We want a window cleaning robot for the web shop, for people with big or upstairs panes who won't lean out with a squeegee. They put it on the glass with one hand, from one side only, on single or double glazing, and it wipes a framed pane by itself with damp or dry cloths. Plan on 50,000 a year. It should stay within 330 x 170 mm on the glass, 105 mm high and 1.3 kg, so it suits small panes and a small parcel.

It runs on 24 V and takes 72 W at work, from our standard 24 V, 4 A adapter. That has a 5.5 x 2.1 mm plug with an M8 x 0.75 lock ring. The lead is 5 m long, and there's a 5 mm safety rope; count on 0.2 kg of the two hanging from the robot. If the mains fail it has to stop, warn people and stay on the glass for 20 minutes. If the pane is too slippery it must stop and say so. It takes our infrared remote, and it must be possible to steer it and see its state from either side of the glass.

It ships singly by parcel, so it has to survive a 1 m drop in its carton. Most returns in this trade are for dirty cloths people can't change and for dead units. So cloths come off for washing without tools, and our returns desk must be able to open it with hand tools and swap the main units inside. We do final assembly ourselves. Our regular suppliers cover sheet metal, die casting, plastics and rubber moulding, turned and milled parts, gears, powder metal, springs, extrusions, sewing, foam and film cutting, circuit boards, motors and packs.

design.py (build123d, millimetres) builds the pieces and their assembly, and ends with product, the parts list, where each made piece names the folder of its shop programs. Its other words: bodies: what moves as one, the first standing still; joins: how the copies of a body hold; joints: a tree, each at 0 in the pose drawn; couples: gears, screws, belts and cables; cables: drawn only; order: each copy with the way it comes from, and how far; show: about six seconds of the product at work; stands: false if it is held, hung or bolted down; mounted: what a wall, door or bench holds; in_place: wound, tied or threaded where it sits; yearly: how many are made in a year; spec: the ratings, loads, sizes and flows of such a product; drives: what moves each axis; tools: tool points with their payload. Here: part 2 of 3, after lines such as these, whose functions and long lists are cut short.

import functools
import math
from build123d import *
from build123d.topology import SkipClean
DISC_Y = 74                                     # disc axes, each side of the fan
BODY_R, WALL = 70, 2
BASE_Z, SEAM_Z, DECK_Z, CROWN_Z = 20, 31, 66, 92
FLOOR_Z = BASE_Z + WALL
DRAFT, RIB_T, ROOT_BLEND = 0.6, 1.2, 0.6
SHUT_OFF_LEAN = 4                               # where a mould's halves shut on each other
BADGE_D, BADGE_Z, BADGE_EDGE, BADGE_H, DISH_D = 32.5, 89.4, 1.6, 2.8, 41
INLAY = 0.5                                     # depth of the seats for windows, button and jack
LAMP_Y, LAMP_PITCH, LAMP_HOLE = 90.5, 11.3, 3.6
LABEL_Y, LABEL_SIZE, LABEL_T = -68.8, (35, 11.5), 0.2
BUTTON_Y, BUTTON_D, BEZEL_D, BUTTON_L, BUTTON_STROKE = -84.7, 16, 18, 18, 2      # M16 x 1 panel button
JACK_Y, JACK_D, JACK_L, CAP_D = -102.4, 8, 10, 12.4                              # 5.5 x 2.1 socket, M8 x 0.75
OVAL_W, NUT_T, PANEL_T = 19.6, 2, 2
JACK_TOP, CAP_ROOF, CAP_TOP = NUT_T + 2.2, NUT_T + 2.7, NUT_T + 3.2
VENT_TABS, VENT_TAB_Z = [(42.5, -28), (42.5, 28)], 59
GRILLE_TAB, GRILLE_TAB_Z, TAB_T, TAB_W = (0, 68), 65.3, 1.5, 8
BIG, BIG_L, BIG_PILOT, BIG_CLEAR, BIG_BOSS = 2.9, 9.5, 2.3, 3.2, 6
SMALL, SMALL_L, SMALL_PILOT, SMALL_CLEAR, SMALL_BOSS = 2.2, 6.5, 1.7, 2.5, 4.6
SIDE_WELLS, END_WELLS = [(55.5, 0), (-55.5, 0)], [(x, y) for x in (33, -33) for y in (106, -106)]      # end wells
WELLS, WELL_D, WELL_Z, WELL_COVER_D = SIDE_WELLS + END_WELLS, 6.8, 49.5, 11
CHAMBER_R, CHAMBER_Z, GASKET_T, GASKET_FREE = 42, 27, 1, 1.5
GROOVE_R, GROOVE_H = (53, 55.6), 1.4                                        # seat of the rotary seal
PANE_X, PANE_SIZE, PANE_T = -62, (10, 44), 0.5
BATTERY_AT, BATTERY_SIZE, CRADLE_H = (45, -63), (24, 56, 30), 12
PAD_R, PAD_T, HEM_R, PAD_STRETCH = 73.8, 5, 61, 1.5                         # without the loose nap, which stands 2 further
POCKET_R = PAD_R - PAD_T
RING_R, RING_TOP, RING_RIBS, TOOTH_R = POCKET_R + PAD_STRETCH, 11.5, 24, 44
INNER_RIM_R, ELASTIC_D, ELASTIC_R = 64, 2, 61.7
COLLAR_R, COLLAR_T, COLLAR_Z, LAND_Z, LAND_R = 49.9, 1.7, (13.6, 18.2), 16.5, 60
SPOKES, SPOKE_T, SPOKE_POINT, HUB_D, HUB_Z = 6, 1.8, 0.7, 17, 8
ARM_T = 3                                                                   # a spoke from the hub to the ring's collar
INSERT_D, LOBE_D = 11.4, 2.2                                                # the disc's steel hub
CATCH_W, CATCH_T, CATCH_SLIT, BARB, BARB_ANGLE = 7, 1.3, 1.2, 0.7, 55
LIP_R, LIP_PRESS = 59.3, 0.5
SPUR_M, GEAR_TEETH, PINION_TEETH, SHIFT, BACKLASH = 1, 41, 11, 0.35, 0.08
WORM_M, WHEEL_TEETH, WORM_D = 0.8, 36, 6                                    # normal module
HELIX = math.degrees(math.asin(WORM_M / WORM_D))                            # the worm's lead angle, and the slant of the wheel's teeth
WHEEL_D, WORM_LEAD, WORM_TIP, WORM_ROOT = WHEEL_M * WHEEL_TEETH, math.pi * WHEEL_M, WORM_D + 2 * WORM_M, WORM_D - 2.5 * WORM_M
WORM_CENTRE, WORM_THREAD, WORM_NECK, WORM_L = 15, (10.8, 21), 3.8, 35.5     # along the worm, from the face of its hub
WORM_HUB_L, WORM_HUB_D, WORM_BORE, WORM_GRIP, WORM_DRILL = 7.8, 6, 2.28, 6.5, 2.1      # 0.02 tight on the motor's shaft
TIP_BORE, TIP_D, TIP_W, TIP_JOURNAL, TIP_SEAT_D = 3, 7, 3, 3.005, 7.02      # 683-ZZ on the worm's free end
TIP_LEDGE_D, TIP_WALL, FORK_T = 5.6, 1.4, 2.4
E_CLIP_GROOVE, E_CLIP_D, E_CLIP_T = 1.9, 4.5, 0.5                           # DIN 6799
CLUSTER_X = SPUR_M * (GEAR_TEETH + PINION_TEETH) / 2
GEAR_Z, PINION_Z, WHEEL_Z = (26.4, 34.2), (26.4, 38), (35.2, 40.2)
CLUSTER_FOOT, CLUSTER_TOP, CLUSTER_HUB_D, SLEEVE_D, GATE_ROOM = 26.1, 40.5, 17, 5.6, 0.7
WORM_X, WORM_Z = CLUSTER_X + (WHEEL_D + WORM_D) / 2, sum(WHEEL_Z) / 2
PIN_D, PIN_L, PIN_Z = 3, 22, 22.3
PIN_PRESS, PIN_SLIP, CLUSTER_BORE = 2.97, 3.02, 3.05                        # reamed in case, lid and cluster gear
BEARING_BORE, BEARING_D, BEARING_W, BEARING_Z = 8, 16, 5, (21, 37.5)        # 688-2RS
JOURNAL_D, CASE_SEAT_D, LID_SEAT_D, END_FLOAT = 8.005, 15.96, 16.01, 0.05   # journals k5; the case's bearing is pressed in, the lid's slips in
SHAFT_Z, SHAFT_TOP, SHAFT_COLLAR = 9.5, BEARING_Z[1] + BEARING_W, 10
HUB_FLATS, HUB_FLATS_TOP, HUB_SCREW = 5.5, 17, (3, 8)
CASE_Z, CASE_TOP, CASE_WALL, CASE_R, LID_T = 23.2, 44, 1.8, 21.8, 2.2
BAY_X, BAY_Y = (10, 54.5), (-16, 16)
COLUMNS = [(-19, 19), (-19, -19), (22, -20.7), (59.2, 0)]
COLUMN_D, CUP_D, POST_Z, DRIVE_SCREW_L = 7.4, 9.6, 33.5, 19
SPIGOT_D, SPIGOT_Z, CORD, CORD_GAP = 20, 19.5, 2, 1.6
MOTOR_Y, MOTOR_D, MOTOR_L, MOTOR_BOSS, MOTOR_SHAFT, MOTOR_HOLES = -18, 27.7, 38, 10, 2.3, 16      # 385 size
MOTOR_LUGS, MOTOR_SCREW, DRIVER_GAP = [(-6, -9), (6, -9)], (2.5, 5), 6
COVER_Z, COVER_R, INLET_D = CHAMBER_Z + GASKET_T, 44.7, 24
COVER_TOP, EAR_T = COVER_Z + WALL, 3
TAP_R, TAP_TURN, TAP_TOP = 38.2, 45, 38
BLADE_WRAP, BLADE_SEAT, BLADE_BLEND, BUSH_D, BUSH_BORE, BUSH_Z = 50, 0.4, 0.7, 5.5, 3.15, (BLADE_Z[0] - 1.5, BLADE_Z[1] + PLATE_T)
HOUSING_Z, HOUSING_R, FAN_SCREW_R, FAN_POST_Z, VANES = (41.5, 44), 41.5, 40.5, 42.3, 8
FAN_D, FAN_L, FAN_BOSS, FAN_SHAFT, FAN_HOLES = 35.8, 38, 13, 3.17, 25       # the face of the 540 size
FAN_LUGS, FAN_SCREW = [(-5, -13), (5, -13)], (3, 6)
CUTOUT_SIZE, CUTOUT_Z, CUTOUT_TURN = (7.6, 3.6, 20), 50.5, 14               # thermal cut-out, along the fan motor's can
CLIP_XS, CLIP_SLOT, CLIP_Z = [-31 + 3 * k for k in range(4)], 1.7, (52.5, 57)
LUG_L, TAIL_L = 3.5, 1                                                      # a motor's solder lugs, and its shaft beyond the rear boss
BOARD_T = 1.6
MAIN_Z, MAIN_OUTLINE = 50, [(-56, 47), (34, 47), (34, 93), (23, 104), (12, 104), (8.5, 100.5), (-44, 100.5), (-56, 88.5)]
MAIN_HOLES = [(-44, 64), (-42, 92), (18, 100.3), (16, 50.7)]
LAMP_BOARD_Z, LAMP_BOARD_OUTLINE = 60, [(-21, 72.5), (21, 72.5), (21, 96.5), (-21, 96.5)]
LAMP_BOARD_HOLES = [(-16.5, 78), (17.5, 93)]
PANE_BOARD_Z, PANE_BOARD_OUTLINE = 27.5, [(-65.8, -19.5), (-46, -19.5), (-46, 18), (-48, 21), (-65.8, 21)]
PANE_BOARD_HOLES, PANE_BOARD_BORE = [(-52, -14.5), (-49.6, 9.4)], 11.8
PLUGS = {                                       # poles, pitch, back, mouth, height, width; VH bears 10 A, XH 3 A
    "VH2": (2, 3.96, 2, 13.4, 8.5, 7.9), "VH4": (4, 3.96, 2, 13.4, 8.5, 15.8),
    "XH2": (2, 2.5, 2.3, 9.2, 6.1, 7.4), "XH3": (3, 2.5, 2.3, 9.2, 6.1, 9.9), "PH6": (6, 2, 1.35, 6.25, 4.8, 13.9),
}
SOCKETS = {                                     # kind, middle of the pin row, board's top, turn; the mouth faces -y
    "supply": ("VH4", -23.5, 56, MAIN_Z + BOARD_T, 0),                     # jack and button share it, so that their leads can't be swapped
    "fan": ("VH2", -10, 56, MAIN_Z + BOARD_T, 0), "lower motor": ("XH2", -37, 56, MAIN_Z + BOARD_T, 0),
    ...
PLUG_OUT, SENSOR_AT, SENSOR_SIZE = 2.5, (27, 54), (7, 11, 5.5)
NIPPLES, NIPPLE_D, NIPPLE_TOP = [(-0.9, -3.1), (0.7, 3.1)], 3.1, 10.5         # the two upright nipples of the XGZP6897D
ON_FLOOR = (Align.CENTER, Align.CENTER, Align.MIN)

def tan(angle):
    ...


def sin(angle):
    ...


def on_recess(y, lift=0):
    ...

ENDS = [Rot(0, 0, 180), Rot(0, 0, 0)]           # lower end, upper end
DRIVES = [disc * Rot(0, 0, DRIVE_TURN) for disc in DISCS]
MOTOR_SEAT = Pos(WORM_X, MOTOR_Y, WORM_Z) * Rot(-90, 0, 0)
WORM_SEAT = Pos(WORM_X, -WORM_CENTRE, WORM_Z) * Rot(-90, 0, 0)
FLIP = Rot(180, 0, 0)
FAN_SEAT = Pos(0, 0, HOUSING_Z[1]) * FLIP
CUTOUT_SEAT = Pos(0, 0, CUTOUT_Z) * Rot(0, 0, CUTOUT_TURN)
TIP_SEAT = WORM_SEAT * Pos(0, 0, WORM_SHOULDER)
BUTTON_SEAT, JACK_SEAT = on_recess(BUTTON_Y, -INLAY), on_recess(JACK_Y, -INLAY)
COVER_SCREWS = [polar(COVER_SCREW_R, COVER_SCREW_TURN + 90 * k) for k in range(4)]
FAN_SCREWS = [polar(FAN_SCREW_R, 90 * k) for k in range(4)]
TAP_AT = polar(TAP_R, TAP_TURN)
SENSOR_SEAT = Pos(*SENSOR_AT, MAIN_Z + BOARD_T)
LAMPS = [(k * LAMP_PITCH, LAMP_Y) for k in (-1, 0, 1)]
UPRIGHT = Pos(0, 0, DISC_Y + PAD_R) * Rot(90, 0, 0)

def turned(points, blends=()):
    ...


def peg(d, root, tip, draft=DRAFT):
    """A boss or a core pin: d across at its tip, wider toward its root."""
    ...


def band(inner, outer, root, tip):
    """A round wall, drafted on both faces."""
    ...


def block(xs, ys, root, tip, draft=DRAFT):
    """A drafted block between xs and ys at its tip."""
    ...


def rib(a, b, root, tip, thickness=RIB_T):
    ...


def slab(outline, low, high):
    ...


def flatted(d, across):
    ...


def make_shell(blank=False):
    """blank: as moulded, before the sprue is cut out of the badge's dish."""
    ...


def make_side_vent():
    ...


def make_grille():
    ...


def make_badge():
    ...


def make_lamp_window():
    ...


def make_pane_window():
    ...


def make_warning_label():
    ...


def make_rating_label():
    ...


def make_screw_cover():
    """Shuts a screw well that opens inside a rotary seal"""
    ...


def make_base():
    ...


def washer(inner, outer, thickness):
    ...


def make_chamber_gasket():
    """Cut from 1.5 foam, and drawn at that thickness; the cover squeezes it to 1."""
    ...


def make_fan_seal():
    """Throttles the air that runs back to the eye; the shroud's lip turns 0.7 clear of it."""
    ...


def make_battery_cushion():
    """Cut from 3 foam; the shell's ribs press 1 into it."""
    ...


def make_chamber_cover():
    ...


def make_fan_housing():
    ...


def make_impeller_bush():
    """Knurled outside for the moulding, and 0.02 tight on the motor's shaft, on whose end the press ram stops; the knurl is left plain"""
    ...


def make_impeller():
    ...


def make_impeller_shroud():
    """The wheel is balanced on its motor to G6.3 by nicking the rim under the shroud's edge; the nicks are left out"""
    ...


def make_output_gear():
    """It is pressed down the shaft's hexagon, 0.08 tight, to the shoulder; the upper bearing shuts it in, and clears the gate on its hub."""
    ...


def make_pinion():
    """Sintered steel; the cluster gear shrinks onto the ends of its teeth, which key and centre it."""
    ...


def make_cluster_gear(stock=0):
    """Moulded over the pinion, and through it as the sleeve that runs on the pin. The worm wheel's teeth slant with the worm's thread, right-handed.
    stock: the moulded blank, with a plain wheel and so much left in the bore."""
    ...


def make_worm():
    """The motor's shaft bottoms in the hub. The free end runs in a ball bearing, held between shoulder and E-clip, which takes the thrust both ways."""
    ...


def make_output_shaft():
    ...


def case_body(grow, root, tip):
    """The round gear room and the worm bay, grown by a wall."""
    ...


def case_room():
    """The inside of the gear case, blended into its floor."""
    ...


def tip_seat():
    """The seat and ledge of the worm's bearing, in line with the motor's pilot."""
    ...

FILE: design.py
def pin_hole(d, stock, mouth, end):
    """A reamed hole for the gear pin, with its lead-in; with stock, as moulded."""
    way, r = math.copysign(1, end - mouth), d / 2 - stock
    flare = stock and abs(end - mouth) * tan(DRAFT)
    return turned([(0, mouth), (d / 2 + 0.3, mouth), (r + flare, mouth + way * (0.3 + stock - flare)), (r, end), (0, end)])


def make_gear_case(stock=0):
    """stock: what the mould leaves in the seats of bearing and pin, which are cut in one set-up."""
    seat, race = BEARING_Z[0] + BEARING_W, CASE_SEAT_D / 2 - stock
    motor_screws = [WORM_X - MOTOR_HOLES / 2, WORM_X + MOTOR_HOLES / 2]
    with BuildPart() as case:
        add(case_body(CASE_WALL - 0.1, CASE_Z, CASE_TOP))
        with Locations(*COLUMNS):
            add(peg(COLUMN_D, CASE_Z, CASE_TOP))
            add(peg(CUP_D, CASE_Z, POST_Z + WALL))
        # the motor's seat is square to the worm
        with Locations((WORM_X, MOTOR_Y, CASE_Z)):
            Box(2 * (BAY_X[1] - WORM_X) + 2, 1, CASE_TOP - CASE_Z, align=(Align.CENTER, Align.MIN, Align.MIN))
        # a pedestal, cored from below, holds the worm's bearing
        half, back = TIP_D / 2 + TIP_WALL, BAY_Y[1] + TIP_W + TIP_WALL
        add(block((WORM_X - half, WORM_X + half), (BAY_Y[1], back), CASE_Z, CASE_TOP))
        add(block((WORM_X - half + 1.6, WORM_X + half - 1.6), (BAY_Y[1] + 1.7, back - 1.3), CASE_Z, WORM_Z - half), mode=Mode.SUBTRACT)
        add(case_room(), mode=Mode.SUBTRACT)
        add(tip_seat(), mode=Mode.SUBTRACT)
        add(peg(SPIGOT_D, CASE_Z, seat))
        add(turned([(0, SPIGOT_Z), (SPIGOT_D / 2 - 0.5, SPIGOT_Z), (SPIGOT_D / 2, SPIGOT_Z + 0.5), (SPIGOT_D / 2, CASE_Z), (0, CASE_Z)]))
        with Locations((CLUSTER_X, 0)):
            add(peg(7, CASE_Z, seat))
            add(peg(7, CASE_Z, PIN_Z))
            add(pin_hole(PIN_PRESS, stock, seat, PIN_Z), mode=Mode.SUBTRACT)
        add(turned([(0, SPIGOT_Z), (6.3, SPIGOT_Z), (6.3, BEARING_Z[0]), (race, BEARING_Z[0]), (race, seat - 0.3 - stock), (race + stock + 0.3, seat), (0, seat)]),
            mode=Mode.SUBTRACT)
        # the cups sit on the base's blind posts, so that no screw passes into the vacuum
        with Locations(*COLUMNS):
            add(peg(BIG_BOSS + 0.5, CASE_Z, POST_Z), mode=Mode.SUBTRACT)
            add(peg(BIG_CLEAR, CASE_TOP, POST_Z), mode=Mode.SUBTRACT)
        with BuildSketch(MOTOR_SEAT):
            Circle(MOTOR_BOSS / 2 + 0.05)
            with GridLocations(MOTOR_HOLES, 0, 2, 1):
                Circle(MOTOR_SCREW[0] / 2 + 0.1)
        extrude(amount=BAY_Y[0] - MOTOR_Y + 0.5, mode=Mode.SUBTRACT)
        # gaps for the screwdriver; the lid's tongues shut them
        for x in motor_screws:
            add(block((x - DRIVER_GAP / 2 + 0.3, x + DRIVER_GAP / 2 - 0.3), (BAY_Y[1] - 1, BAY_Y[1] + 3), CASE_TOP, WORM_Z - DRIVER_GAP / 2), mode=Mode.SUBTRACT)
    return case.part


def make_gear_lid(stock=0):
    """The ledge over the upper bearing takes the suction's 42 N. stock: what the mould leaves in the seats of bearing and pin."""
    top, seat, half = CASE_TOP + LID_T, BEARING_Z[1], TIP_D / 2 + TIP_WALL
    race, ledge = LID_SEAT_D / 2 - stock, SHAFT_TOP + END_FLOAT
    with BuildPart() as lip:
        add(band(CASE_R - 1.2, CASE_R + 0.1, CASE_TOP, CASE_TOP - 1.5))
        with Locations((BAY_X[0] + CASE_R, 0, CASE_TOP)):
            Box(2 * CASE_R, 2 * CASE_R + 2, 4, mode=Mode.SUBTRACT)
    # a fork drops in front of the worm's bearing, and shuts its outer ring in
    with BuildPart() as fork:
        add(block((WORM_X - half, WORM_X + half), (BAY_Y[1] - FORK_T, BAY_Y[1] - 0.12), CASE_TOP, WORM_Z - 3))
        with BuildSketch(TIP_SEAT):
            Circle(TIP_LEDGE_D / 2)
            Polygon((-TIP_LEDGE_D / 2, 0), (TIP_LEDGE_D / 2, 0), (TIP_LEDGE_D / 2 + 0.2, 4), (-TIP_LEDGE_D / 2 - 0.2, 4), align=None)
        extrude(amount=-FORK_T - 1, mode=Mode.SUBTRACT)
    with BuildPart() as lid:
        add(case_body(CASE_WALL - 0.1, CASE_TOP, top))
        for x, y in COLUMNS:
            add(rib((x, y), (0.75 * x, 0.75 * y), CASE_TOP, top, COLUMN_D - 0.6))
        with Locations(*COLUMNS):
            add(peg(COLUMN_D, CASE_TOP, top))
            add(peg(BIG_CLEAR, CASE_TOP, top), mode=Mode.SUBTRACT)
        add([lip.part, fork.part])
        with PolarLocations(0, 5, 90, 180, endpoint=True):
            add(rib((SPIGOT_D / 2 - 1, 0), (CASE_R - 0.6, 0), CASE_TOP, CASE_TOP - 4, 1.4))
        add(peg(SPIGOT_D - 0.4, CASE_TOP, seat))
        add(turned([(0, seat), (race + stock + 0.3, seat), (race, seat + 0.3 + stock), (race, ledge), (6.3, ledge), (6.3, CASE_TOP), (0, CASE_TOP)]), mode=Mode.SUBTRACT)
        with Locations((CLUSTER_X, 0)):
            add(peg(6.2, CASE_TOP, CLUSTER_TOP + 0.15))
            add(pin_hole(PIN_SLIP, stock, CLUSTER_TOP + 0.15, top), mode=Mode.SUBTRACT)
        for x in (WORM_X - MOTOR_HOLES / 2, WORM_X + MOTOR_HOLES / 2):
            add(block((x - DRIVER_GAP / 2 + 0.45, x + DRIVER_GAP / 2 - 0.45), (BAY_Y[1] + 0.2, BAY_Y[1] + CASE_WALL - 0.3), CASE_TOP, WORM_Z - DRIVER_GAP / 2 + 0.15))
    return lid.part


# ---- Discs, rings and pads

def hub_outline():
    with BuildSketch() as outline:
        Circle(INSERT_D / 2)
        with PolarLocations(INSERT_D / 2, SPOKES):
            Circle(LOBE_D / 2)
        fillet([v for v in outline.vertices() if abs(math.hypot(v.X, v.Y) - INSERT_D / 2) < 1e-4], 0.5)
    return outline.sketch


def hub_bore(play=0.06):
    return flatted(BEARING_BORE + play, HUB_FLATS + play)


def make_disc_hub():
    """Moulded into the disc: steel bears on the shaft's flats, and six lobes pass the torque on"""
    with BuildPart() as hub:
        add(slab(hub_outline() - hub_bore(), SHAFT_Z, LAND_Z))
        # the lead-in ends in a flat, which spares the punch's edge
        loft([hub_bore(play).moved(Pos(0, 0, LAND_Z - depth)) for play, depth in ((0.4, 0.3), (1, 0))], ruled=True, mode=Mode.SUBTRACT)
    return hub.part


def spoke_end():
    """Where a spoke crosses the ring's collar; its pointed underside slides down the collar into a gap."""
    half, shoulder = SPOKE_T / 2 + 0.2, RING_TOP + SPOKE_POINT
    with BuildPart() as end:
        add(rib((COLLAR_R - COLLAR_T - 1, 0), (COLLAR_R + 1.2, 0), LAND_Z, RING_TOP, 2 * half))
        with BuildSketch(Plane.YZ):
            Polygon((-0.3, RING_TOP), (0.3, RING_TOP), (2 * half - 0.3, 2 * shoulder - RING_TOP), (2 * half, BASE_Z), (-2 * half, BASE_Z),
                    (0.3 - 2 * half, 2 * shoulder - RING_TOP), align=None)
        extrude(amount=LAND_R, mode=Mode.INTERSECT)
    return end.part


def make_drive_disc():
    rim = COLLAR_R + 0.2
    section = [(rim, LAND_Z), (rim + 0.1, RING_TOP), (rim + WALL, RING_TOP), (rim + WALL + 0.1, LAND_Z - WALL), (LAND_R - 0.05, LAND_Z - WALL), (LAND_R, LAND_Z)]
    with BuildPart() as disc:
        add(turned(section, [(0.8, [section[3]])]))
        add(peg(HUB_D, LAND_Z, HUB_Z))
        add(band(27, 27 + 1.5, LAND_Z, RING_TOP))
        with PolarLocations(0, SPOKES):
            add(rib((HUB_D / 2 - 1, 0), (COLLAR_R - COLLAR_T - 0.6, 0), LAND_Z, HUB_Z, ARM_T))
            add(spoke_end())
        # the spokes are blended into the hub and the ring between them
        crossings = [e for e in disc.edges() if abs(e.tangent_at().Z) > 0.9 and e.length > WALL and math.hypot(e.center().X, e.center().Y) < TOOTH_R]
        fillet(crossings, SPOKE_T / 2)
        add(slab(hub_outline(), SHAFT_Z, LAND_Z), mode=Mode.SUBTRACT)
        add(peg(HUB_SCREW[0] + 0.3, HUB_Z, SHAFT_Z), mode=Mode.SUBTRACT)
    return disc.part


def catch_zone(low):
    """A strip along +x through the collar, as wide as a catch, which narrows from its root to its tip."""
    half = CATCH_W / 2 - (BASE_Z - RING_TOP) * tan(SHUT_OFF_LEAN)
    return block((COLLAR_R - 4, COLLAR_R + 4), (-half, half), low, BASE_Z, SHUT_OFF_LEAN)


def barb_ramp():
    """The face of a barb that draws the ring against the disc's rim, and lets go under a pull of about 110 N, or 30 N at the edge."""
    foot = LAND_Z - 0.04 - 0.2 / tan(BARB_ANGLE)
    return [(COLLAR_R, foot), (COLLAR_R + BARB, foot + BARB / tan(BARB_ANGLE))]


def catch_windows():
    """The holes in the flange through which the barbs are moulded, leaning on their three open sides; the disc's rim covers them."""
    low, (foot, tip) = RING_TOP - WALL - 1, barb_ramp()
    edge = tip[0] + 0.3
    with BuildPart() as windows:
        with PolarLocations(0, SPOKES, 180 / SPOKES):
            add(catch_zone(low))
        add(turned([(COLLAR_R - 0.09, low), (edge + (tip[1] - low) * tan(SHUT_OFF_LEAN), low), (edge, tip[1]), tip, foot]), mode=Mode.INTERSECT)
    return windows.part

def make_pad_ring():
    under, inner, hook = RING_TOP - WALL, COLLAR_R - COLLAR_T, barb_ramp()[1][1]
    section = [(inner - 0.05, under), (RING_R - 2.2, under), (RING_R - 2.1, PAD_T), (RING_R - 0.05, PAD_T), (RING_R, under), (RING_R - 0.02, RING_TOP),
               (COLLAR_R, RING_TOP), (COLLAR_R - 0.07, COLLAR_Z[1] - 0.6), (COLLAR_R - 0.6, COLLAR_Z[1]), (inner + 0.05, COLLAR_Z[1])]
    with BuildPart() as catches:
        back = COLLAR_R - CATCH_T
        add(turned([(back - 0.05, RING_TOP), (COLLAR_R, RING_TOP), *barb_ramp(), (COLLAR_R + BARB, hook + 0.3),
                    (COLLAR_R - 0.2, hook + 1.8), (back + 0.05, hook + 1.8)]))
        add(catch_zone(RING_TOP), mode=Mode.INTERSECT)
    # the collar's top falls from each catch to the gaps, so that a ring fitted blind turns into its seat
    with BuildPart() as slopes:
        gap, crest = SPOKE_T / 2 + 0.5, COLLAR_R * sin(180 / SPOKES - 8)
        with BuildSketch(Plane.YZ.offset(TOOTH_R - 2)):
            Polygon((-gap, COLLAR_Z[0]), (gap, COLLAR_Z[0]), (crest, COLLAR_Z[1] + 0.1), (-crest, COLLAR_Z[1] + 0.1), align=None)
        extrude(amount=10)
    with BuildPart() as ring:
        add(turned(section, [(1.5, [section[3], section[5]])]))
        # two rims press the cloth shut against the glass: the suction acts out to R67, between them
        add(band(INNER_RIM_R, INNER_RIM_R + RIB_T, under, PAD_T))
        # ribs keep the cloth open, and end inside as teeth
        with PolarLocations(0, RING_RIBS, 180 / RING_RIBS):
            add(rib((TOOTH_R, 0), (RING_R - 1.6, 0), under, PAD_T))
        # gaps in the collar take the disc's spokes, which drive the ring
        with PolarLocations(0, SPOKES):
            add(block((inner - 1, COLLAR_R + 1), (-gap, gap), BASE_Z, RING_TOP), mode=Mode.SUBTRACT)
            add(slopes.part, mode=Mode.SUBTRACT)
        with PolarLocations(0, SPOKES, 180 / SPOKES):
            add(block((inner - 1, COLLAR_R + 1), (-CATCH_W / 2 - CATCH_SLIT, CATCH_W / 2 + CATCH_SLIT), BASE_Z, RING_TOP), mode=Mode.SUBTRACT)
        with PolarLocations(0, SPOKES, 180 / SPOKES):
            add(catches.part)
        add(catch_windows(), mode=Mode.SUBTRACT)
    return ring.part


def make_pad():
    """A round of microfibre pile that lets air through; the elastic gathers its hem over the ring's rim. The gathers are drawn smooth"""
    top = RING_TOP + PAD_T
    section = [(0, 0), (PAD_R, 0), (PAD_R, top), (HEM_R, top), (HEM_R, RING_TOP), (POCKET_R, RING_TOP), (POCKET_R, PAD_T), (0, PAD_T)]
    return turned(section, [(PAD_T + 1.5, section[1:3]), (PAD_T - 0.1, [section[4]]), (1.5, section[5:7])])


def make_rotary_seal():
    """The foot is bonded in the base's groove; the greased lip is drawn into the disc's land, and the vacuum draws it tighter.
    The foot ends flush with the groove, so that only the lip touches when the suction draws the base toward the disc."""
    inner, outer, heel, touch = GROOVE_R[0] + 0.05, GROOVE_R[1] - 0.05, BASE_Z - GROOVE_H, LAND_Z - LIP_PRESS
    return turned([(inner, BASE_Z), (inner, heel), (inner + 1.8, heel - 0.5), (LIP_R - 0.5, touch), (LIP_R, touch), (LIP_R, touch + 0.7), (outer, heel), (outer, BASE_Z)])


# ---- Boards

def bare_board(outline, holes, bores=()):
    with BuildPart() as board:
        with BuildSketch():
            Polygon(*outline, align=None)
            with Locations(*holes):
                Circle(SMALL_CLEAR / 2, mode=Mode.SUBTRACT)
            for at, d in bores:
                with Locations(at):
                    Circle(d / 2, mode=Mode.SUBTRACT)
        extrude(amount=BOARD_T)
    return board.part


def make_main_board():
    """Of the holes for leads only the large ones are drawn"""
    rows = [(x, y, *PLUGS[kind][:2]) for kind, x, y, *_ in SOCKETS.values() if kind.startswith("VH")]
    legs = [(x + (k - (poles - 1) / 2) * pitch, y) for x, y, poles, pitch in rows for k in range(poles)]
    return bare_board(MAIN_OUTLINE, MAIN_HOLES, [(at, 1.7) for at in legs])


def make_lamp_board():
    return bare_board(LAMP_BOARD_OUTLINE, LAMP_BOARD_HOLES)


def make_pane_board():
    return bare_board(PANE_BOARD_OUTLINE, PANE_BOARD_HOLES, [(SIDE_WELLS[1], PANE_BOARD_BORE)])


# ---- Bought parts

def pan_screw(d, length, head, height, point=0):
    tip = (0.1 * d, point) if point else (0.38 * d, 0.12 * d)
    with BuildPart() as screw:
        add(turned([(0, -length), (tip[0], -length), (d / 2, tip[1] - length), (d / 2, 0), (head / 2, 0), (head / 2, 0.5 * height), (0.32 * head, height), (0, height)]))
        with Locations((0, 0, height)), PolarLocations(0, 2, angular_range=180):
            Box(0.5 * head, 0.11 * head, height, mode=Mode.SUBTRACT)
    return screw.part


def make_big_screw():
    return pan_screw(BIG, BIG_L, 5.5, 2.4, 0.8 * BIG)


def make_drive_screw():
    return pan_screw(BIG, DRIVE_SCREW_L, 5.5, 2.4, 0.8 * BIG)


def make_small_screw():
    return pan_screw(SMALL, SMALL_L, 4.2, 1.8, 0.8 * SMALL)


def make_motor_screw():
    return pan_screw(*MOTOR_SCREW, 5, 2.1)


def make_hub_screw():
    return pan_screw(*HUB_SCREW, 5.6, 2.4)


def make_fan_screw():
    d, length = FAN_SCREW
    with BuildPart() as screw:
        add(turned([(0, -length), (0.4 * d, -length), (d / 2, 0.3 - length), (d / 2, -1.86), (3.36, 0), (0, 0)]))
        with BuildSketch():
            RegularPolygon(1, 6, major_radius=False)
        extrude(amount=-1.3, mode=Mode.SUBTRACT)
    return screw.part


def make_gear_pin():
    r = PIN_D / 2
    return turned([(0, 0), (r - 0.3, 0), (r, 0.3), (r, PIN_L - 0.3), (r - 0.3, PIN_L), (0, PIN_L)])


def make_inner_ring():
    return washer(BEARING_BORE, 10.6, BEARING_W)


def make_outer_ring():
    return washer(11, BEARING_D, BEARING_W)


def make_tip_inner_ring():
    return washer(TIP_BORE, 4.3, TIP_W)


def make_tip_outer_ring():
    return washer(4.7, TIP_D, TIP_W)


def make_worm_clip():
    with BuildPart() as clip:
        with BuildSketch():
            Circle(E_CLIP_D / 2)
            Circle(E_CLIP_GROOVE / 2, mode=Mode.SUBTRACT)
            with Locations((E_CLIP_D / 2, 0)):
                Rectangle(E_CLIP_D, 0.86 * E_CLIP_GROOVE, mode=Mode.SUBTRACT)
        extrude(amount=E_CLIP_T)
    return clip.part


def make_pad_elastic():
    """Sewn into the hem, and drawn stretched as it lies on the ring"""
    with BuildPart() as cord:
        Torus(ELASTIC_R, ELASTIC_D / 2)
    return cord.part


def make_o_ring():
    with BuildPart() as ring:
        Torus((SPIGOT_D + CORD) / 2, CORD / 2)
    return ring.part


def motor_can(d, length, boss, shaft, holes, thread, lugs):
    """Front face at z = 0, shaft toward +z."""
    bore = shaft / 2 + 0.03
    section = [(bore, 2.5), (boss / 2, 2.5), (boss / 2, 0), (d / 2, 0), (d / 2, -length), (boss / 2, -length), (boss / 2, -length - 2.5), (bore, -length - 2.5),
               (bore, 5 - length), (0.33 * d, 5 - length), (0.33 * d, -5.5), (bore, -5.5)]
    with BuildPart() as can:
        add(turned(section, [(0.8, section[3:5])]))
        with GridLocations(holes, 0, 2, 1):
            Hole(thread / 2, 4.5)
        with Locations(*[(x, y, -length - LUG_L) for x, y in lugs]):
            Box(2.8, 0.5, LUG_L, align=ON_FLOOR)
    return can.part


def armature(d, length, shaft, reach):
    """The shaft's tail stands out of the can, and rests on the anvil while worm or impeller is pressed on."""
    core, tail = 0.33 * d - 0.4, -length - 2.5 - TAIL_L
    return turned([(0, reach), (shaft / 2 - 0.2, reach), (shaft / 2, reach - 0.2), (shaft / 2, -5.6), (3, -5.6), (3, -7), (core, -7), (core, 13 - length),
                   (3.5, 13 - length), (3.5, 5.1 - length), (shaft / 2, 5.1 - length), (shaft / 2, tail), (0, tail)])


def make_drive_motor():
    return motor_can(MOTOR_D, MOTOR_L, MOTOR_BOSS, MOTOR_SHAFT, MOTOR_HOLES, MOTOR_SCREW[0], MOTOR_LUGS)


def make_drive_rotor():
    return armature(MOTOR_D, MOTOR_L, MOTOR_SHAFT, WORM_GRIP - WORM_CENTRE - MOTOR_Y)


def make_fan_motor():
    return motor_can(FAN_D, FAN_L, FAN_BOSS, FAN_SHAFT, FAN_HOLES, FAN_SCREW[0], FAN_LUGS)


def make_fan_rotor():
    return armature(FAN_D, FAN_L, FAN_SHAFT, HOUSING_Z[1] - BUSH_Z[0])


def make_thermal_cutout():
    """Drawn about the can's axis, with the bed of heat-conducting glue that fits its flat face to the can"""
    width, height, length = CUTOUT_SIZE
    with BuildPart() as cutout:
        with Locations((0, FAN_D / 2 + height, 0)):
            Box(width, height + 1, length, align=(Align.CENTER, Align.MAX, Align.MIN))
        Cylinder(FAN_D / 2, 3 * length, mode=Mode.SUBTRACT)
    return cutout.part


def make_battery():
    with BuildPart() as pack:
        Box(*BATTERY_SIZE, align=ON_FLOOR)
        fillet(pack.edges(), 2)
    return pack.part


def make_button_body():
    bore = 6.6
    with BuildPart() as body:
        add(turned([(0, -BUTTON_L), (7, -BUTTON_L), (7, -12), (BUTTON_D / 2, -12), (BUTTON_D / 2, 0), (BEZEL_D / 2, 0), (BEZEL_D / 2, 0.5), (bore + 0.7, 1.6),
                    (bore, 1.6), (bore, -6), (0, -6)]))
        with Locations((0, 0, -BUTTON_L - LUG_L)), GridLocations(0, 7, 1, 2):
            Box(2.8, 0.5, LUG_L, align=ON_FLOOR)
    return body.part


def make_button_cap():
    return turned([(0, BUTTON_STROKE - 6), (6.5, BUTTON_STROKE - 6), (6.5, 1.8), (5.6, 1.8), (5.3, 2.3), (0, 2.3)])


def panel_nut(thread, across):
    with BuildPart() as nut:
        with BuildSketch():
            RegularPolygon(across / 2, 6, major_radius=False)
            Circle(thread / 2, mode=Mode.SUBTRACT)
        extrude(amount=NUT_T)
    return nut.part


def make_button_nut():
    return panel_nut(BUTTON_D, 19)


def make_jack_nut():
    return panel_nut(JACK_D, 10)


def make_jack():
    """It goes in from inside; the plug's lock ring screws onto the thread that stands above the nut."""
    top, back = JACK_TOP, -PANEL_T - JACK_L
    with BuildPart() as jack:
        add(turned([(0, back), (4.5, back), (4.5, -PANEL_T - 2), (5.5, -PANEL_T - 2), (5.5, -PANEL_T), (JACK_D / 2, -PANEL_T), (JACK_D / 2, top),
                    (2.85, top), (2.85, top - 9.5), (1, top - 9.5), (1, top - 1), (0, top - 1)]))
        with Locations((0, 0, back - LUG_L)), GridLocations(0, 5, 1, 2):
            Box(2.4, 0.5, LUG_L, align=ON_FLOOR)
    return jack.part


def make_jack_cap():
    """The plain metal cap over the jack; it is unscrewed for the supply lead."""
    return turned([(0, CAP_TOP), (CAP_D / 2 - 0.5, CAP_TOP), (CAP_D / 2, CAP_TOP - 0.5), (CAP_D / 2, NUT_T), (JACK_D / 2, NUT_T), (JACK_D / 2, CAP_ROOF), (0, CAP_ROOF)])


def make_lamp():
    """A 3 mm LED that stands on its legs."""
    with BuildPart() as lamp:
        add(turned([(0, 0), (1.9, 0), (1.9, 1), (1.5, 1), (1.5, 5.16), (0, 5.16)], [(1.3, [(1.5, 5.16)])]))
        with Locations((0, 0, -4)), GridLocations(2.5, 0, 2, 1):
            Box(0.5, 0.5, 4, align=ON_FLOOR)
    return lamp.part


def plug_body(kind, gap, grip=0):
    mouth, height, width = PLUGS[kind][3:]
    with BuildPart() as body:
        with Locations((0, -2, height / 2)):
            Box(width - 1.7 + grip, mouth + PLUG_OUT - 2, height - 1.8, align=(Align.CENTER, Align.MAX, Align.CENTER))
            # the key
            with Locations((0, 0, height / 2 - 0.9)):
                Box(2 + gap, mouth + PLUG_OUT - 2, 0.9, align=(Align.CENTER, Align.MAX, Align.MIN))
    return body.part


def make_plug(kind):
    return plug_body(kind, 0, 0.04)


def make_socket(kind):
    """A side-entry JST header; its contacts and legs are left out"""
    back, mouth, height, width = PLUGS[kind][2:]
    with BuildPart() as socket:
        with Locations((0, back, 0)):
            Box(width, back + mouth, height, align=(Align.CENTER, Align.MAX, Align.MIN))
        add(plug_body(kind, 0.2), mode=Mode.SUBTRACT)
    return socket.part


def make_pressure_sensor():
    """One nipple takes the chamber's tube, the other is open to the air."""
    with BuildPart() as sensor:
        Box(*SENSOR_SIZE, align=ON_FLOOR)
        with Locations(*NIPPLES):
            Cylinder(NIPPLE_D / 2, NIPPLE_TOP, align=ON_FLOOR)
    return sensor.part


# ---- Assembly

def socket_seat(name):
    _, x, y, z, turn = SOCKETS[name]
    return Pos(x, y, z) * Rot(0, 0, turn)


def socket_seats(kind):
    return [socket_seat(name) for name in SOCKETS if SOCKETS[name][0] == kind]


if __name__ == "__main__":
    vent, grille, seal, o_ring = make_side_vent(), make_grille(), make_rotary_seal(), make_o_ring()
    disc, ring, pad, shaft, gear = make_drive_disc(), make_pad_ring(), make_pad(), make_output_shaft(), make_output_gear()
    case, lid, cluster, worm, pin = make_gear_case(), make_gear_lid(), make_cluster_gear(), make_worm(), make_gear_pin()
    motor, rotor, inner_ring, outer_ring, lamp = make_drive_motor(), make_drive_rotor(), make_inner_ring(), make_outer_ring(), make_lamp()
    big, small, motor_screw, hub_screw, fan_screw = make_big_screw(), make_small_screw(), make_motor_screw(), make_hub_screw(), make_fan_screw()
    drive_screw, screw_cover, hub, elastic = make_drive_screw(), make_screw_cover(), make_disc_hub(), make_pad_elastic()
    tip_inner, tip_outer, worm_clip, pinion = make_tip_inner_ring(), make_tip_outer_ring(), make_worm_clip(), make_pinion()
    sockets, plugs = ({kind: make(kind) for kind in PLUGS} for make in (make_socket, make_plug))
    U, drives = UPRIGHT, [UPRIGHT * drive for drive in DRIVES]
    lamp_z = LAMP_BOARD_Z + BOARD_T + 4
    assembly = Compound(children=[
        U * make_shell(),  # Shell-1
        U * make_base(),  # Base-1
        *[U * end * vent for end in ENDS],  # Side vent
        *[U * end * grille for end in ENDS],  # Grille
        U * Pos(0, 0, BADGE_Z) * make_badge(),  # Badge-1
        U * on_recess(LAMP_Y, -INLAY) * make_lamp_window(),  # Lamp window-1
        U * on_recess(LABEL_Y) * make_warning_label(),  # Warning label-1
        U * Pos(0, 0, BASE_Z - LABEL_T) * make_rating_label(),  # Rating label-1
        U * Pos(PANE_X, 0, BASE_Z + INLAY - PANE_T) * make_pane_window(),  # Pane window-1
        U * BUTTON_SEAT * make_button_body(),  # Button body-1
        U * BUTTON_SEAT * make_button_cap(),  # Button-1
        U * BUTTON_SEAT * Pos(0, 0, -PANEL_T - NUT_T) * make_button_nut(),  # Button nut-1
        U * JACK_SEAT * make_jack(),  # Jack-1
        U * JACK_SEAT * make_jack_nut(),  # Jack nut-1
        U * JACK_SEAT * make_jack_cap(),  # Jack cap-1
        *[U * Pos(*at, WELL_Z - WALL) * FLIP * big for at in WELLS],  # Shell screw
        *[U * Pos(*at, BASE_Z - LABEL_T) * screw_cover for at in END_WELLS],  # Screw cover
        *[U * end * Pos(*at, VENT_TAB_Z - TAB_T) * FLIP * small for end in ENDS for at in VENT_TABS],  # Vent screw
        *[U * end * Pos(*GRILLE_TAB, GRILLE_TAB_Z - TAB_T) * FLIP * small for end in ENDS],  # Grille screw

        *[drive * case for drive in drives],  # Gear case
        *[drive * lid for drive in drives],  # Gear lid
        *[drive * MOTOR_SEAT * motor for drive in drives],  # Drive motor
        *[drive * MOTOR_SEAT * rotor for drive in drives],  # Drive rotor
        *[drive * WORM_SEAT * worm for drive in drives],  # Worm
        *[drive * TIP_SEAT * tip_inner for drive in drives],  # Worm bearing inner ring
        *[drive * TIP_SEAT * tip_outer for drive in drives],  # Worm bearing outer ring
        *[drive * TIP_SEAT * Pos(0, 0, TIP_W) * worm_clip for drive in drives],  # Worm clip
        *[drive * Pos(CLUSTER_X, 0) * cluster for drive in drives],  # Cluster gear
        *[drive * Pos(CLUSTER_X, 0) * pinion for drive in drives],  # Pinion
        *[drive * Pos(CLUSTER_X, 0, PIN_Z) * pin for drive in drives],  # Gear pin
        *[drive * gear for drive in drives],  # Output gear
        *[drive * shaft for drive in drives],  # Output shaft
        *[drive * Pos(0, 0, z) * inner_ring for drive in drives for z in BEARING_Z],  # Bearing inner ring
        *[drive * Pos(0, 0, z) * outer_ring for drive in drives for z in BEARING_Z],  # Bearing outer ring
        *[drive * Pos(0, 0, CASE_Z - CORD_GAP / 2) * o_ring for drive in drives],  # O-ring
        *[drive * MOTOR_SEAT * Pos(way * MOTOR_HOLES / 2, 0, BAY_Y[0] - MOTOR_Y) * motor_screw for drive in drives for way in (-1, 1)],  # Motor screw
        *[drive * Pos(*at, CASE_TOP + LID_T) * drive_screw for drive in drives for at in COLUMNS],  # Drive screw
        *[drive * seal for drive in drives],  # Rotary seal
        *[drive * disc for drive in drives],  # Drive disc
        *[drive * hub for drive in drives],  # Disc hub
        *[drive * Pos(0, 0, HUB_Z) * FLIP * hub_screw for drive in drives],  # Hub screw
        *[drive * ring for drive in drives],  # Pad ring
        *[drive * pad for drive in drives],  # Pad
        *[drive * Pos(0, 0, RING_TOP + ELASTIC_D / 2) * elastic for drive in drives],  # Pad elastic

        U * make_chamber_cover(),  # Chamber cover-1
        U * Pos(0, 0, COVER_Z - GASKET_FREE) * make_chamber_gasket(),  # Chamber gasket-1
        U * Pos(0, 0, COVER_TOP) * make_fan_seal(),  # Fan seal-1
        *[U * Pos(*at, COVER_Z + EAR_T) * big for at in COVER_SCREWS],  # Cover screw
        U * make_fan_housing(),  # Fan housing-1
        U * FAN_SEAT * make_fan_motor(),  # Fan motor-1
        U * FAN_SEAT * make_fan_rotor(),  # Fan rotor-1
        U * CUTOUT_SEAT * make_thermal_cutout(),  # Thermal cut-out-1
        U * make_impeller(),  # Impeller-1
        U * make_impeller_bush(),  # Impeller bush-1
        U * make_impeller_shroud(),  # Impeller shroud-1
        *[U * Pos(way * FAN_HOLES / 2, 0, HOUSING_Z[0]) * FLIP * fan_screw for way in (-1, 1)],  # Fan motor screw
        *[U * Pos(*at, HOUSING_Z[1]) * big for at in FAN_SCREWS],  # Fan screw

        U * Pos(*BATTERY_AT, FLOOR_Z) * make_battery(),  # Battery-1
        U * Pos(*BATTERY_AT, FLOOR_Z + BATTERY_SIZE[2]) * make_battery_cushion(),  # Battery cushion-1
        U * Pos(0, 0, MAIN_Z) * make_main_board(),  # Main board-1
        U * Pos(0, 0, LAMP_BOARD_Z) * make_lamp_board(),  # Lamp board-1
        U * Pos(0, 0, PANE_BOARD_Z) * make_pane_board(),  # Pane board-1
        *[U * Pos(*at, MAIN_Z + BOARD_T) * small for at in MAIN_HOLES],  # Main board screw
        *[U * Pos(*at, LAMP_BOARD_Z) * FLIP * small for at in LAMP_BOARD_HOLES],  # Lamp board screw
        *[U * Pos(*at, PANE_BOARD_Z + BOARD_T) * small for at in PANE_BOARD_HOLES],  # Pane board screw
        U * Pos(*LAMPS[0], lamp_z) * lamp,  # Blue lamp-1
        U * Pos(*LAMPS[1], lamp_z) * lamp,  # Red lamp-1
        U * Pos(*LAMPS[2], lamp_z) * lamp,  # Green lamp-1
        U * SENSOR_SEAT * make_pressure_sensor(),  # Pressure sensor-1
        *[U * seat * sockets["VH2"] for seat in socket_seats("VH2")],  # Socket VH2
        *[U * seat * sockets["VH4"] for seat in socket_seats("VH4")],  # Socket VH4
        *[U * seat * sockets["XH2"] for seat in socket_seats("XH2")],  # Socket XH2
        *[U * seat * sockets["XH3"] for seat in socket_seats("XH3")],  # Socket XH3
        *[U * seat * sockets["PH6"] for seat in socket_seats("PH6")],  # Socket PH6
        *[U * seat * plugs["VH2"] for seat in socket_seats("VH2")],  # Plug VH2
        *[U * seat * plugs["VH4"] for seat in socket_seats("VH4")],  # Plug VH4
        *[U * seat * plugs["XH2"] for seat in socket_seats("XH2")],  # Plug XH2
        *[U * seat * plugs["XH3"] for seat in socket_seats("XH3")],  # Plug XH3
        *[U * seat * plugs["PH6"] for seat in socket_seats("PH6")],  # Plug PH6
    ])


# ---- Product

HERE = Location()
OUT, IN, UPWARD, DOWNWARD, RIGHT, LEFT = (0, 0, 1), (0, 0, -1), (0, 1, 0), (0, -1, 0), (1, 0, 0), (-1, 0, 0)
SIDES = ["lower", "upper"]
HEAVY_WIRE_D, WIRE_D, THIN_WIRE_D, TUBE_D = 1.8, 1.4, 1, 4      # AWG 20, 22 and 28
LANE_Z, LOOP_Y = 54.5, (44, 124)
LOOP = [(68, 56.2, DOWNWARD), (42, 55.8, DOWNWARD), (38.5, 59.3, OUT), (42, 62.8, UPWARD), (66, 62.4, UPWARD)]
POLE_COLOURS = {2: ["red", "black"], 3: ["red", "yellow", "black"], 4: ["red", "black", "orange", "orange"], 6: ["red", "black", "yellow", "blue", "white", "green"]}


def spot(at, seat=HERE):
    return [round(v, 3) for v in (UPRIGHT * seat * Pos(*at)).position]


def way(direction, seat=HERE):
    return [round(v, 5) for v in (UPRIGHT * seat * Pos(*direction)).position - (UPRIGHT * seat).position]


def copies(name, count, first=1):
    return [f"{name}-{k}" for k in range(first, first + count)]


def put(names, direction, travel, seat=HERE):
    return {"put": [names] if isinstance(names, str) else names, "from": way(direction, seat), "travel": travel}


def connector(part, name):
    kind = SOCKETS[name][0]
    return f"{part} {kind}-{[n for n in SOCKETS if SOCKETS[n][0] == kind].index(name) + 1}"


def board_of(name):
    return {"pane board": "Pane board-1", "lamp board": "Lamp board-1"}.get(name, "Main board-1")


def plug_in(name):
    return put(connector("Plug", name), DOWNWARD, PLUGS[SOCKETS[name][0]][3], socket_seat(name))


def station(at, direction, seat=HERE):
    return ["body", spot(at, seat), way(direction, seat)]


def pole(name, k, direction=DOWNWARD):
    """Where the wire of pole k leaves a plug."""
    poles, pitch, _, mouth, height, _ = PLUGS[SOCKETS[name][0]]
    return station(((k - (poles - 1) / 2) * pitch, -mouth - PLUG_OUT, height / 2), direction, socket_seat(name))


def lead(name, route, d=WIRE_D):
    """The wires of one plug; route gives the way of pole k."""
    colours = POLE_COLOURS[PLUGS[SOCKETS[name][0]][0]]
    return [{"d": d, "finish": f"{colour} plastic", "through": [pole(name, k), *route(k)]} for k, colour in enumerate(colours)]


def service_loop(k):
    """Wire k of the comb runs once round jack and button before it turns in to them."""
    left, right, far, near = 2 * k - 18, 26 - 2 * k, 2 * k - LOOP_Y[1], -LOOP_Y[0] - 2 * k
    turn_in = [(-91, LANE_Z), (-88, LANE_Z), (-73, LANE_Z - 4), (-70, LANE_Z - 4)][k]
    return [station((CLIP_XS[k], 0, LANE_Z), DOWNWARD), station((CLIP_XS[k], -85, LANE_Z), DOWNWARD), station((0, far, LANE_Z), RIGHT),
            station((right, -100, LANE_Z), UPWARD), station((right, -62, LANE_Z), UPWARD), station((4, near, LANE_Z), LEFT),
            station((left, -60, LANE_Z - 1), DOWNWARD), station((left, *turn_in), DOWNWARD)]


def tube_way():
    """The pressure tube rises from the cover's nipple, and comes down onto the sensor in a half circle."""
    port = (SENSOR_SEAT * Pos(*NIPPLES[0], NIPPLE_TOP)).position
    half = (port - Vector(*TAP_AT, port.Z)) / 2
    crest = port - half + Vector(OUT) * half.length
    return [station((*TAP_AT, TAP_TOP), OUT), station((*TAP_AT, port.Z), OUT), station(crest, half.normalized()), station(port, IN)]


def drive_steps(n):
    seat, first = DRIVES[n - 1], 2 * n - 1
    bearing = lambda k: [f"Bearing outer ring-{k}", f"Bearing inner ring-{k}"]
    return [
        {"put": [f"Gear case-{n}"]}, put(bearing(first), OUT, 30), put(f"Gear pin-{n}", OUT, 25),
        {"group": f"motor {n}", "steps": [
            {"put": [f"Drive rotor-{n}", f"Drive motor-{n}"]}, put(f"Worm-{n}", UPWARD, 20, seat),
            put([f"Worm bearing outer ring-{n}", f"Worm bearing inner ring-{n}"], UPWARD, 10, seat), put(f"Worm clip-{n}", LEFT, 10, seat)]},
        put(f"@motor {n}", DOWNWARD, 45, seat), put(copies("Motor screw", 2, first), UPWARD, 45, seat),
        {"group": f"shaft {n}", "steps": [{"put": [f"Output shaft-{n}"]}, put(f"Output gear-{n}", OUT, 20), put(bearing(first + 1), OUT, 10)]},
        put(f"@shaft {n}", OUT, 40),
        {"group": f"cluster {n}", "steps": [{"put": [f"Pinion-{n}"]}, put(f"Cluster gear-{n}", OUT, 10)]},
        # the slanted teeth twist the cluster gear by 1.3 degrees as they sink into the worm
        {"put": [f"@cluster {n}"], "path": [way((0, 0, WHEEL_Z[1] - WORM_Z)), way((0, 0, PIN_L))], "lead": round(math.pi * WHEEL_D / tan(HELIX)),
         "at": spot((CLUSTER_X, 0, WORM_Z), seat)},
        # 2 g of PTFE gear grease go onto worm, teeth and pin before the lid
        put(f"Gear lid-{n}", OUT, 15),
    ]


def moulded(folder, material, finish):
    return {"folder": folder, "material": material, "finish": finish}


def tapped(d, pitch, spacing):
    return [{"male": False, "d": d, "pitch": pitch, "from": [x, 0, 0], "to": [x, 0, -4.5]} for x in (-spacing / 2, spacing / 2)]


def axial_thread(male, d, pitch, start, end):
    return [{"male": male, "d": d, "pitch": pitch, "from": [0, 0, start], "to": [0, 0, end]}]


DRIVE_MOTOR = "brushed DC motor RS-385, 24 V 25 W, 9400 rpm at 18 mNm"
FAN_MOTOR = "brushed DC motor 36 x 38, 18 V 45 W, 21600 rpm at 15 mNm, ball bearings"
BUTTON = "latching push button switch 16 mm, 36 V 5 A"
BIG_SCREWS = ["Shell screw", "Cover screw", "Fan screw"]
SMALL_SCREWS = ["Vent screw", "Grille screw", "Main board screw", "Lamp board screw", "Pane board screw"]
MAIN_SOCKETS = [name for name in SOCKETS if board_of(name) == "Main board-1"]
PANEL_LUGS = [*[station((-1.2, y, -PANEL_T - JACK_L - 2.3), RIGHT, JACK_SEAT) for y in (-2.5, 2.5)],
              *[station((-1.4, y, -BUTTON_L - 2.3), RIGHT, BUTTON_SEAT) for y in (-3.5, 3.5)]]
LAMP_COPIES = ["Blue lamp-1", "Red lamp-1", "Green lamp-1"]
FAN_ENDS = [station((x, y - 0.25, -FAN_L - 2.4), UPWARD, FAN_SEAT) for x, y in FAN_LUGS]
CUTOUT_ENDS = [station((x, (FAN_D + CUTOUT_SIZE[1]) / 2, CUTOUT_SIZE[2]), direction, CUTOUT_SEAT) for x, direction in ((-2, IN), (2, OUT))]

product = {
    "name": "Twin-disc window cleaning robot",
    "yearly": 50000,
    "pieces": {
        "Shell": moulded("shell", "ABS", "white plastic"),
        "Base": moulded("base", "ABS", "black plastic"),
        "Side vent": moulded("side_vent", "ABS", "black plastic"),
        "Grille": moulded("grille", "ABS", "black plastic"),
        "Badge": moulded("badge", "PC", "black plastic"),
        "Lamp window": {"folder": "lamp_window", "material": "PC", "finish": "black plastic"},      # smoked, passes infrared
        "Pane window": {"folder": "pane_window", "material": "PC", "finish": "light grey plastic"},
        "Warning label": {"folder": "warning_label", "material": "PET", "finish": "black plastic"},
        "Rating label": {"folder": "rating_label", "material": "PET", "finish": "white plastic"},
        "Screw cover": {"folder": "screw_cover", "material": "PET", "finish": "black plastic"},
        "Gear case": moulded("gear_case", "PA6-GF30", "dark grey plastic"),
        "Gear lid": moulded("gear_lid", "PA6-GF30", "dark grey plastic"),
        "Cluster gear": moulded("cluster_gear", "acetal (POM)", "white plastic"),
        "Pinion": {"folder": "pinion", "material": "sintered steel", "finish": "steel"},
        "Output gear": moulded("output_gear", "PA6", "#e8e0c8 plastic"),
        "Worm": {"folder": "worm", "material": "brass C360", "finish": "brass"},

        "Output shaft": {"folder": "output_shaft", "material": "stainless steel 303", "finish": "stainless steel",
                         "threads": axial_thread(False, HUB_SCREW[0], 0.5, SHAFT_Z, SHAFT_Z + HUB_SCREW[1])},
        "Drive disc": moulded("drive_disc", "acetal (POM)", "black plastic"),
        "Disc hub": {"folder": "disc_hub", "material": "sintered stainless steel", "finish": "stainless steel"},
        "Pad ring": moulded("pad_ring", "PP", "black plastic"),
        "Pad": {"folder": "pad", "material": "fabric", "finish": "#b4b4b4 fabric"},
        "Rotary seal": moulded("rotary_seal", "rubber NBR", "black rubber"),
        "Chamber cover": moulded("chamber_cover", "ABS", "black plastic"),
        "Chamber gasket": {"folder": "chamber_gasket", "material": "foam", "finish": "dark grey foam"},
        "Fan seal": {"folder": "fan_seal", "material": "foam", "finish": "dark grey foam"},
        "Fan housing": moulded("fan_housing", "PA6-GF30", "dark grey plastic"),
        "Impeller": moulded("impeller", "PA6-GF30", "#e8e0c8 plastic"),
        "Impeller bush": {"folder": "impeller_bush", "material": "brass C360", "finish": "brass"},
        "Impeller shroud": moulded("impeller_shroud", "PA6-GF30", "#e8e0c8 plastic"),
        "Battery cushion": {"folder": "battery_cushion", "material": "foam", "finish": "dark grey foam"},
        "Main board": {"folder": "main_board", "material": "FR4", "finish": "green"},
        "Lamp board": {"folder": "lamp_board", "material": "FR4", "finish": "green"},
        "Pane board": {"folder": "pane_board", "material": "FR4", "finish": "green"},
        "Drive motor": {"bought": DRIVE_MOTOR, "finish": "zinc steel", "grams": 48, "threads": tapped(MOTOR_SCREW[0], 0.45, MOTOR_HOLES)},
        "Drive rotor": {"bought": DRIVE_MOTOR, "finish": "steel", "material": "steel", "grams": 24},
        "Fan motor": {"bought": FAN_MOTOR, "finish": "zinc steel", "grams": 90, "threads": tapped(FAN_SCREW[0], 0.5, FAN_HOLES)},
        "Fan rotor": {"bought": FAN_MOTOR, "finish": "steel", "material": "steel", "grams": 42},
        "Thermal cut-out": {"bought": "bimetal thermal cut-out 20 x 7.6 x 3.6, normally closed, 24 V DC 5 A", "finish": "black plastic", "grams": 2},     # trip temperature by test
        "Battery": {"bought": "lithium-ion battery pack 14.8 V 650 mAh with protection board and thermistor", "finish": "blue plastic", "grams": 66},
        "Button body": {"bought": BUTTON, "finish": "blackened steel", "grams": 10, "threads": axial_thread(True, BUTTON_D, 1, 0, -12)},
        "Button": {"bought": BUTTON, "finish": "stainless steel", "grams": 3},
        "Button nut": {"bought": "panel nut M16 x 1", "finish": "nickel", "material": "brass", "grams": 2, "threads": axial_thread(False, BUTTON_D, 1, 0, NUT_T)},
        "Jack": {"bought": "screw-lock DC socket 5.5 x 2.1, 30 V 5 A", "finish": "nickel", "material": "brass", "grams": 5,
                 "threads": axial_thread(True, JACK_D, 0.75, JACK_TOP, -PANEL_T)},
        "Jack nut": {"bought": "panel nut M8 x 0.75", "finish": "nickel", "material": "brass", "grams": 0.6, "threads": axial_thread(False, JACK_D, 0.75, 0, NUT_T)},
        "Jack cap": {"bought": "dust cap M8 x 0.75", "finish": "stainless steel", "material": "stainless steel 304", "grams": 2,
                     "threads": axial_thread(False, JACK_D, 0.75, NUT_T, CAP_ROOF)},
        "Bearing inner ring": {"bought": "BEARING 688"},
        "Bearing outer ring": {"bought": "BEARING 688"},
        "Worm bearing inner ring": {"bought": "BEARING 683"},
        "Worm bearing outer ring": {"bought": "BEARING 683"},
        "Worm clip": {"bought": f"DIN6799 {E_CLIP_GROOVE}"},
        "Pad elastic": {"bought": "elastic cord 2 mm, ring of 260 mm free length", "finish": "white rubber", "material": "rubber", "grams": 0.8},
        "Gear pin": {"bought": f"ISO2338 {PIN_D}x{PIN_L}"},
        "O-ring": {"bought": f"ORING {SPIGOT_D}x{CORD}"},
        "Motor screw": {"bought": "ISO7045 M{}x{}".format(*MOTOR_SCREW)},
        "Hub screw": {"bought": "ISO7045 M{}x{}".format(*HUB_SCREW)},
        "Fan motor screw": {"bought": "ISO10642 M{}x{}".format(*FAN_SCREW)},
        "Drive screw": {"bought": f"TAPPING {BIG}x{DRIVE_SCREW_L}"},
        **{name: {"bought": f"TAPPING {BIG}x{BIG_L}"} for name in BIG_SCREWS},
        **{name: {"bought": f"TAPPING {SMALL}x{SMALL_L}"} for name in SMALL_SCREWS},
        **{f"{colour.title()} lamp": {"bought": "LED 3", "finish": f"{colour} plastic"} for colour in ("blue", "red", "green")},
        "Pressure sensor": {"bought": "differential pressure sensor XGZP6897D, 10 kPa, 3.3 V", "finish": "black plastic", "material": "PPS-GF40", "grams": 0.7},
        **{f"{part} {kind}": {"bought": f"JST {kind[:2]} {part.lower()}, {kind[2]} poles", "finish": "white plastic", "material": "PA6", "grams": {"VH2": 1, "VH4": 2}.get(kind, 0.4)}
           for part in ("Socket", "Plug") for kind in PLUGS},
    },
    "bodies": {
        **{f"{side} disc": [f"{name}-{n}" for name in ("Pad", "Pad elastic", "Pad ring", "Drive disc", "Disc hub", "Hub screw", "Output shaft", "Output gear")]
           + copies("Bearing inner ring", 2, 2 * n - 1) for n, side in enumerate(SIDES, 1)},
        "body": [f"{name}-1" for name in (
            "Base", "Shell", "Badge", "Lamp window", "Pane window", "Warning label", "Rating label", "Button body", "Button nut", "Jack", "Jack nut", "Jack cap",
            "Chamber cover", "Chamber gasket", "Fan seal", "Fan housing", "Fan motor", "Thermal cut-out", "Battery", "Battery cushion", "Main board", "Lamp board", "Pane board",
            "Pressure sensor")] + LAMP_COPIES + [connector(part, name) for part in ("Socket", "Plug") for name in SOCKETS]
        + [copy for name, count in {
            "Side vent": 2, "Grille": 2, "Gear case": 2, "Gear lid": 2, "Drive motor": 2, "Gear pin": 2, "Bearing outer ring": 4, "O-ring": 2, "Rotary seal": 2,
            "Worm bearing outer ring": 2, "Shell screw": 6, "Vent screw": 4, "Grille screw": 2, "Motor screw": 4, "Screw cover": 4, "Drive screw": 8, "Cover screw": 4, "Fan screw": 4,
            "Fan motor screw": 2, "Main board screw": 4, "Lamp board screw": 2, "Pane board screw": 2}.items() for copy in copies(name, count)],
        **{f"{side} cluster": [f"Cluster gear-{n}", f"Pinion-{n}"] for n, side in enumerate(SIDES, 1)},
        **{f"{side} worm": [f"{name}-{n}" for name in ("Drive rotor", "Worm", "Worm bearing inner ring", "Worm clip")] for n, side in enumerate(SIDES, 1)},
        "fan": ["Fan rotor-1", "Impeller bush-1", "Impeller-1", "Impeller shroud-1"],
        "button": ["Button-1"],
    },
    "joins": [
        *[[f"{name}-1", "Shell-1", "glue"] for name in ("Badge", "Lamp window", "Warning label")],
        *[[copy, "Base-1", "glue"] for copy in ("Pane window-1", "Rating label-1", *copies("Screw cover", 4))],
        *[[f"{name}-1", "Chamber cover-1", "glue"] for name in ("Chamber gasket", "Fan seal")],
        ["Battery cushion-1", "Battery-1", "glue"],
        ["Thermal cut-out-1", "Fan motor-1", "glue"],
        ["Impeller bush-1", "Fan rotor-1", "press"], ["Impeller-1", "Impeller bush-1", "overmould"], ["Impeller shroud-1", "Impeller-1", "weld"],
        *[[f"{a}-{n}", f"{b}-{n}", kind] for n in (1, 2) for a, b, kind in (
            ("Worm", "Drive rotor", "press"), ("Worm bearing inner ring", "Worm", "press"), ("Worm clip", "Worm", "snap"), ("Gear pin", "Gear case", "press"),
            ("Cluster gear", "Pinion", "overmould"), ("Output gear", "Output shaft", "press"), ("Drive disc", "Disc hub", "overmould"),
            ("Pad ring", "Drive disc", "snap"), ("Pad elastic", "Pad", "sew"))],
        # removable threadlocker on the metal threads that turn or shake
        *[[f"Hub screw-{n}", f"Output shaft-{n}", "glue"] for n in (1, 2)],
        *[[f"Motor screw-{k}", f"Drive motor-{(k + 1) // 2}", "glue"] for k in range(1, 5)],
        *[[screw, "Fan motor-1", "glue"] for screw in copies("Fan motor screw", 2)],
        ["Jack nut-1", "Jack-1", "glue"], ["Button nut-1", "Button body-1", "glue"],
        *[[f"Rotary seal-{n}", "Base-1", "glue"] for n in (1, 2)],
        *[[f"Bearing inner ring-{k}", f"Output shaft-{(k + 1) // 2}", "press"] for k in range(1, 5)],
        *[[f"Bearing outer ring-{2 * n - 1}", f"Gear case-{n}", "press"] for n in (1, 2)],
        *[[lamp_copy, "Lamp board-1", "solder"] for lamp_copy in LAMP_COPIES],
        ["Pressure sensor-1", "Main board-1", "solder"],
        *[[connector("Socket", name), board_of(name), "solder"] for name in SOCKETS],
        # the plugs hold by their contacts and a friction lock, and pull out by hand
        *[[connector("Plug", name), connector("Socket", name), "press"] for name in SOCKETS],
    ],
    "joints": [
        {"name": "lower disc", "type": "hinge", "on": "lower disc", "moves": "body", "at": spot((0, 0, BEARING_Z[0]), DRIVES[0]), "axis": way(IN)},
        {"name": "upper disc", "type": "hinge", "on": "body", "moves": "upper disc", "at": spot((0, 0, BEARING_Z[0]), DRIVES[1]), "axis": way(OUT)},
        {"name": "fan", "type": "hinge", "on": "body", "moves": "fan", "at": spot((0, 0, HOUSING_Z[1])), "axis": way(OUT)},
        *[{"name": f"{side} cluster", "type": "hinge", "on": "body", "moves": f"{side} cluster", "at": spot((CLUSTER_X, 0, WHEEL_Z[0]), seat), "axis": way(OUT)}
          for side, seat in zip(SIDES, DRIVES)],
        *[{"name": f"{side} worm", "type": "hinge", "on": "body", "moves": f"{side} worm", "at": spot((WORM_X, MOTOR_Y, WORM_Z), seat), "axis": way(UPWARD, seat)}
          for side, seat in zip(SIDES, DRIVES)],
        {"name": "button", "type": "slide", "on": "body", "moves": "button", "at": spot((0, 0, 0), BUTTON_SEAT), "axis": way(IN, BUTTON_SEAT), "range": [0, BUTTON_STROKE]},
    ],
    "couples": [couple for n, side in enumerate(SIDES, 1) for couple in (
        {"follows": f"{side} cluster", "drive": f"{side} disc", "ratio": -GEAR_TEETH / PINION_TEETH, "between": [f"Pinion-{n}", f"Output gear-{n}"]},
        {"follows": f"{side} worm", "drive": f"{side} cluster", "ratio": -WHEEL_TEETH, "between": [f"Worm-{n}", f"Cluster gear-{n}"]})],
    # Grip: the fan's rim runs at 79 m/s and gives up to 3800 Pa, which press each pad on with 54 N (out to R67; the cloth bears at a mean R64).
    #   The spinning pad's motor current measures the friction, and the controller sets the vacuum for 20 N and 1.27 N m a pad:
    #   3550 Pa at a coefficient of 0.4, 2600 Pa at 0.55. Where 3800 Pa give less than 20 N (under 0.37), it stops and beeps.
    # Discs: at a friction of 0.08 the greased worm gives 61 %, and 57 % with spur stage and bearings: 18 mNm x 134 x 0.57 = 1.37 N m at 70 rpm.
    #   The wiping pad and its seal take 1.37, half of the time; the bridges' current limit sets the peak.
    #   The wheel's teeth then bear 26 N, and the fan's exhaust cools the case. The spur teeth pass 66 N: 38 MPa at the steel pinion's root,
    #   and 24 MPa (Lewis) at the nylon gear's, 34 at the peak.
    "drives": [
        *[{"joint": f"{side} disc", "by": [f"Drive motor-{n}", f"Drive rotor-{n}"], "rated": 1.35, "peak": 1.9, "speed": 420} for n, side in enumerate(SIDES, 1)],
        {"joint": "fan", "by": ["Fan motor-1", "Fan rotor-1"], "rated": 0.015, "peak": 0.017, "speed": 129600},
    ],
    # The payload is the hanging cable and rope, which pull at the jack and a rope hole; it is put at the far pad
    "tools": [{"on": "Pad-2", "at": spot((0, DISC_Y, 0)), "payload_kg": 0.2}],
    "stands": False,
    "mounted": ["Pad-1"],       # nothing is bolted: suction and friction hold both pads on the glass
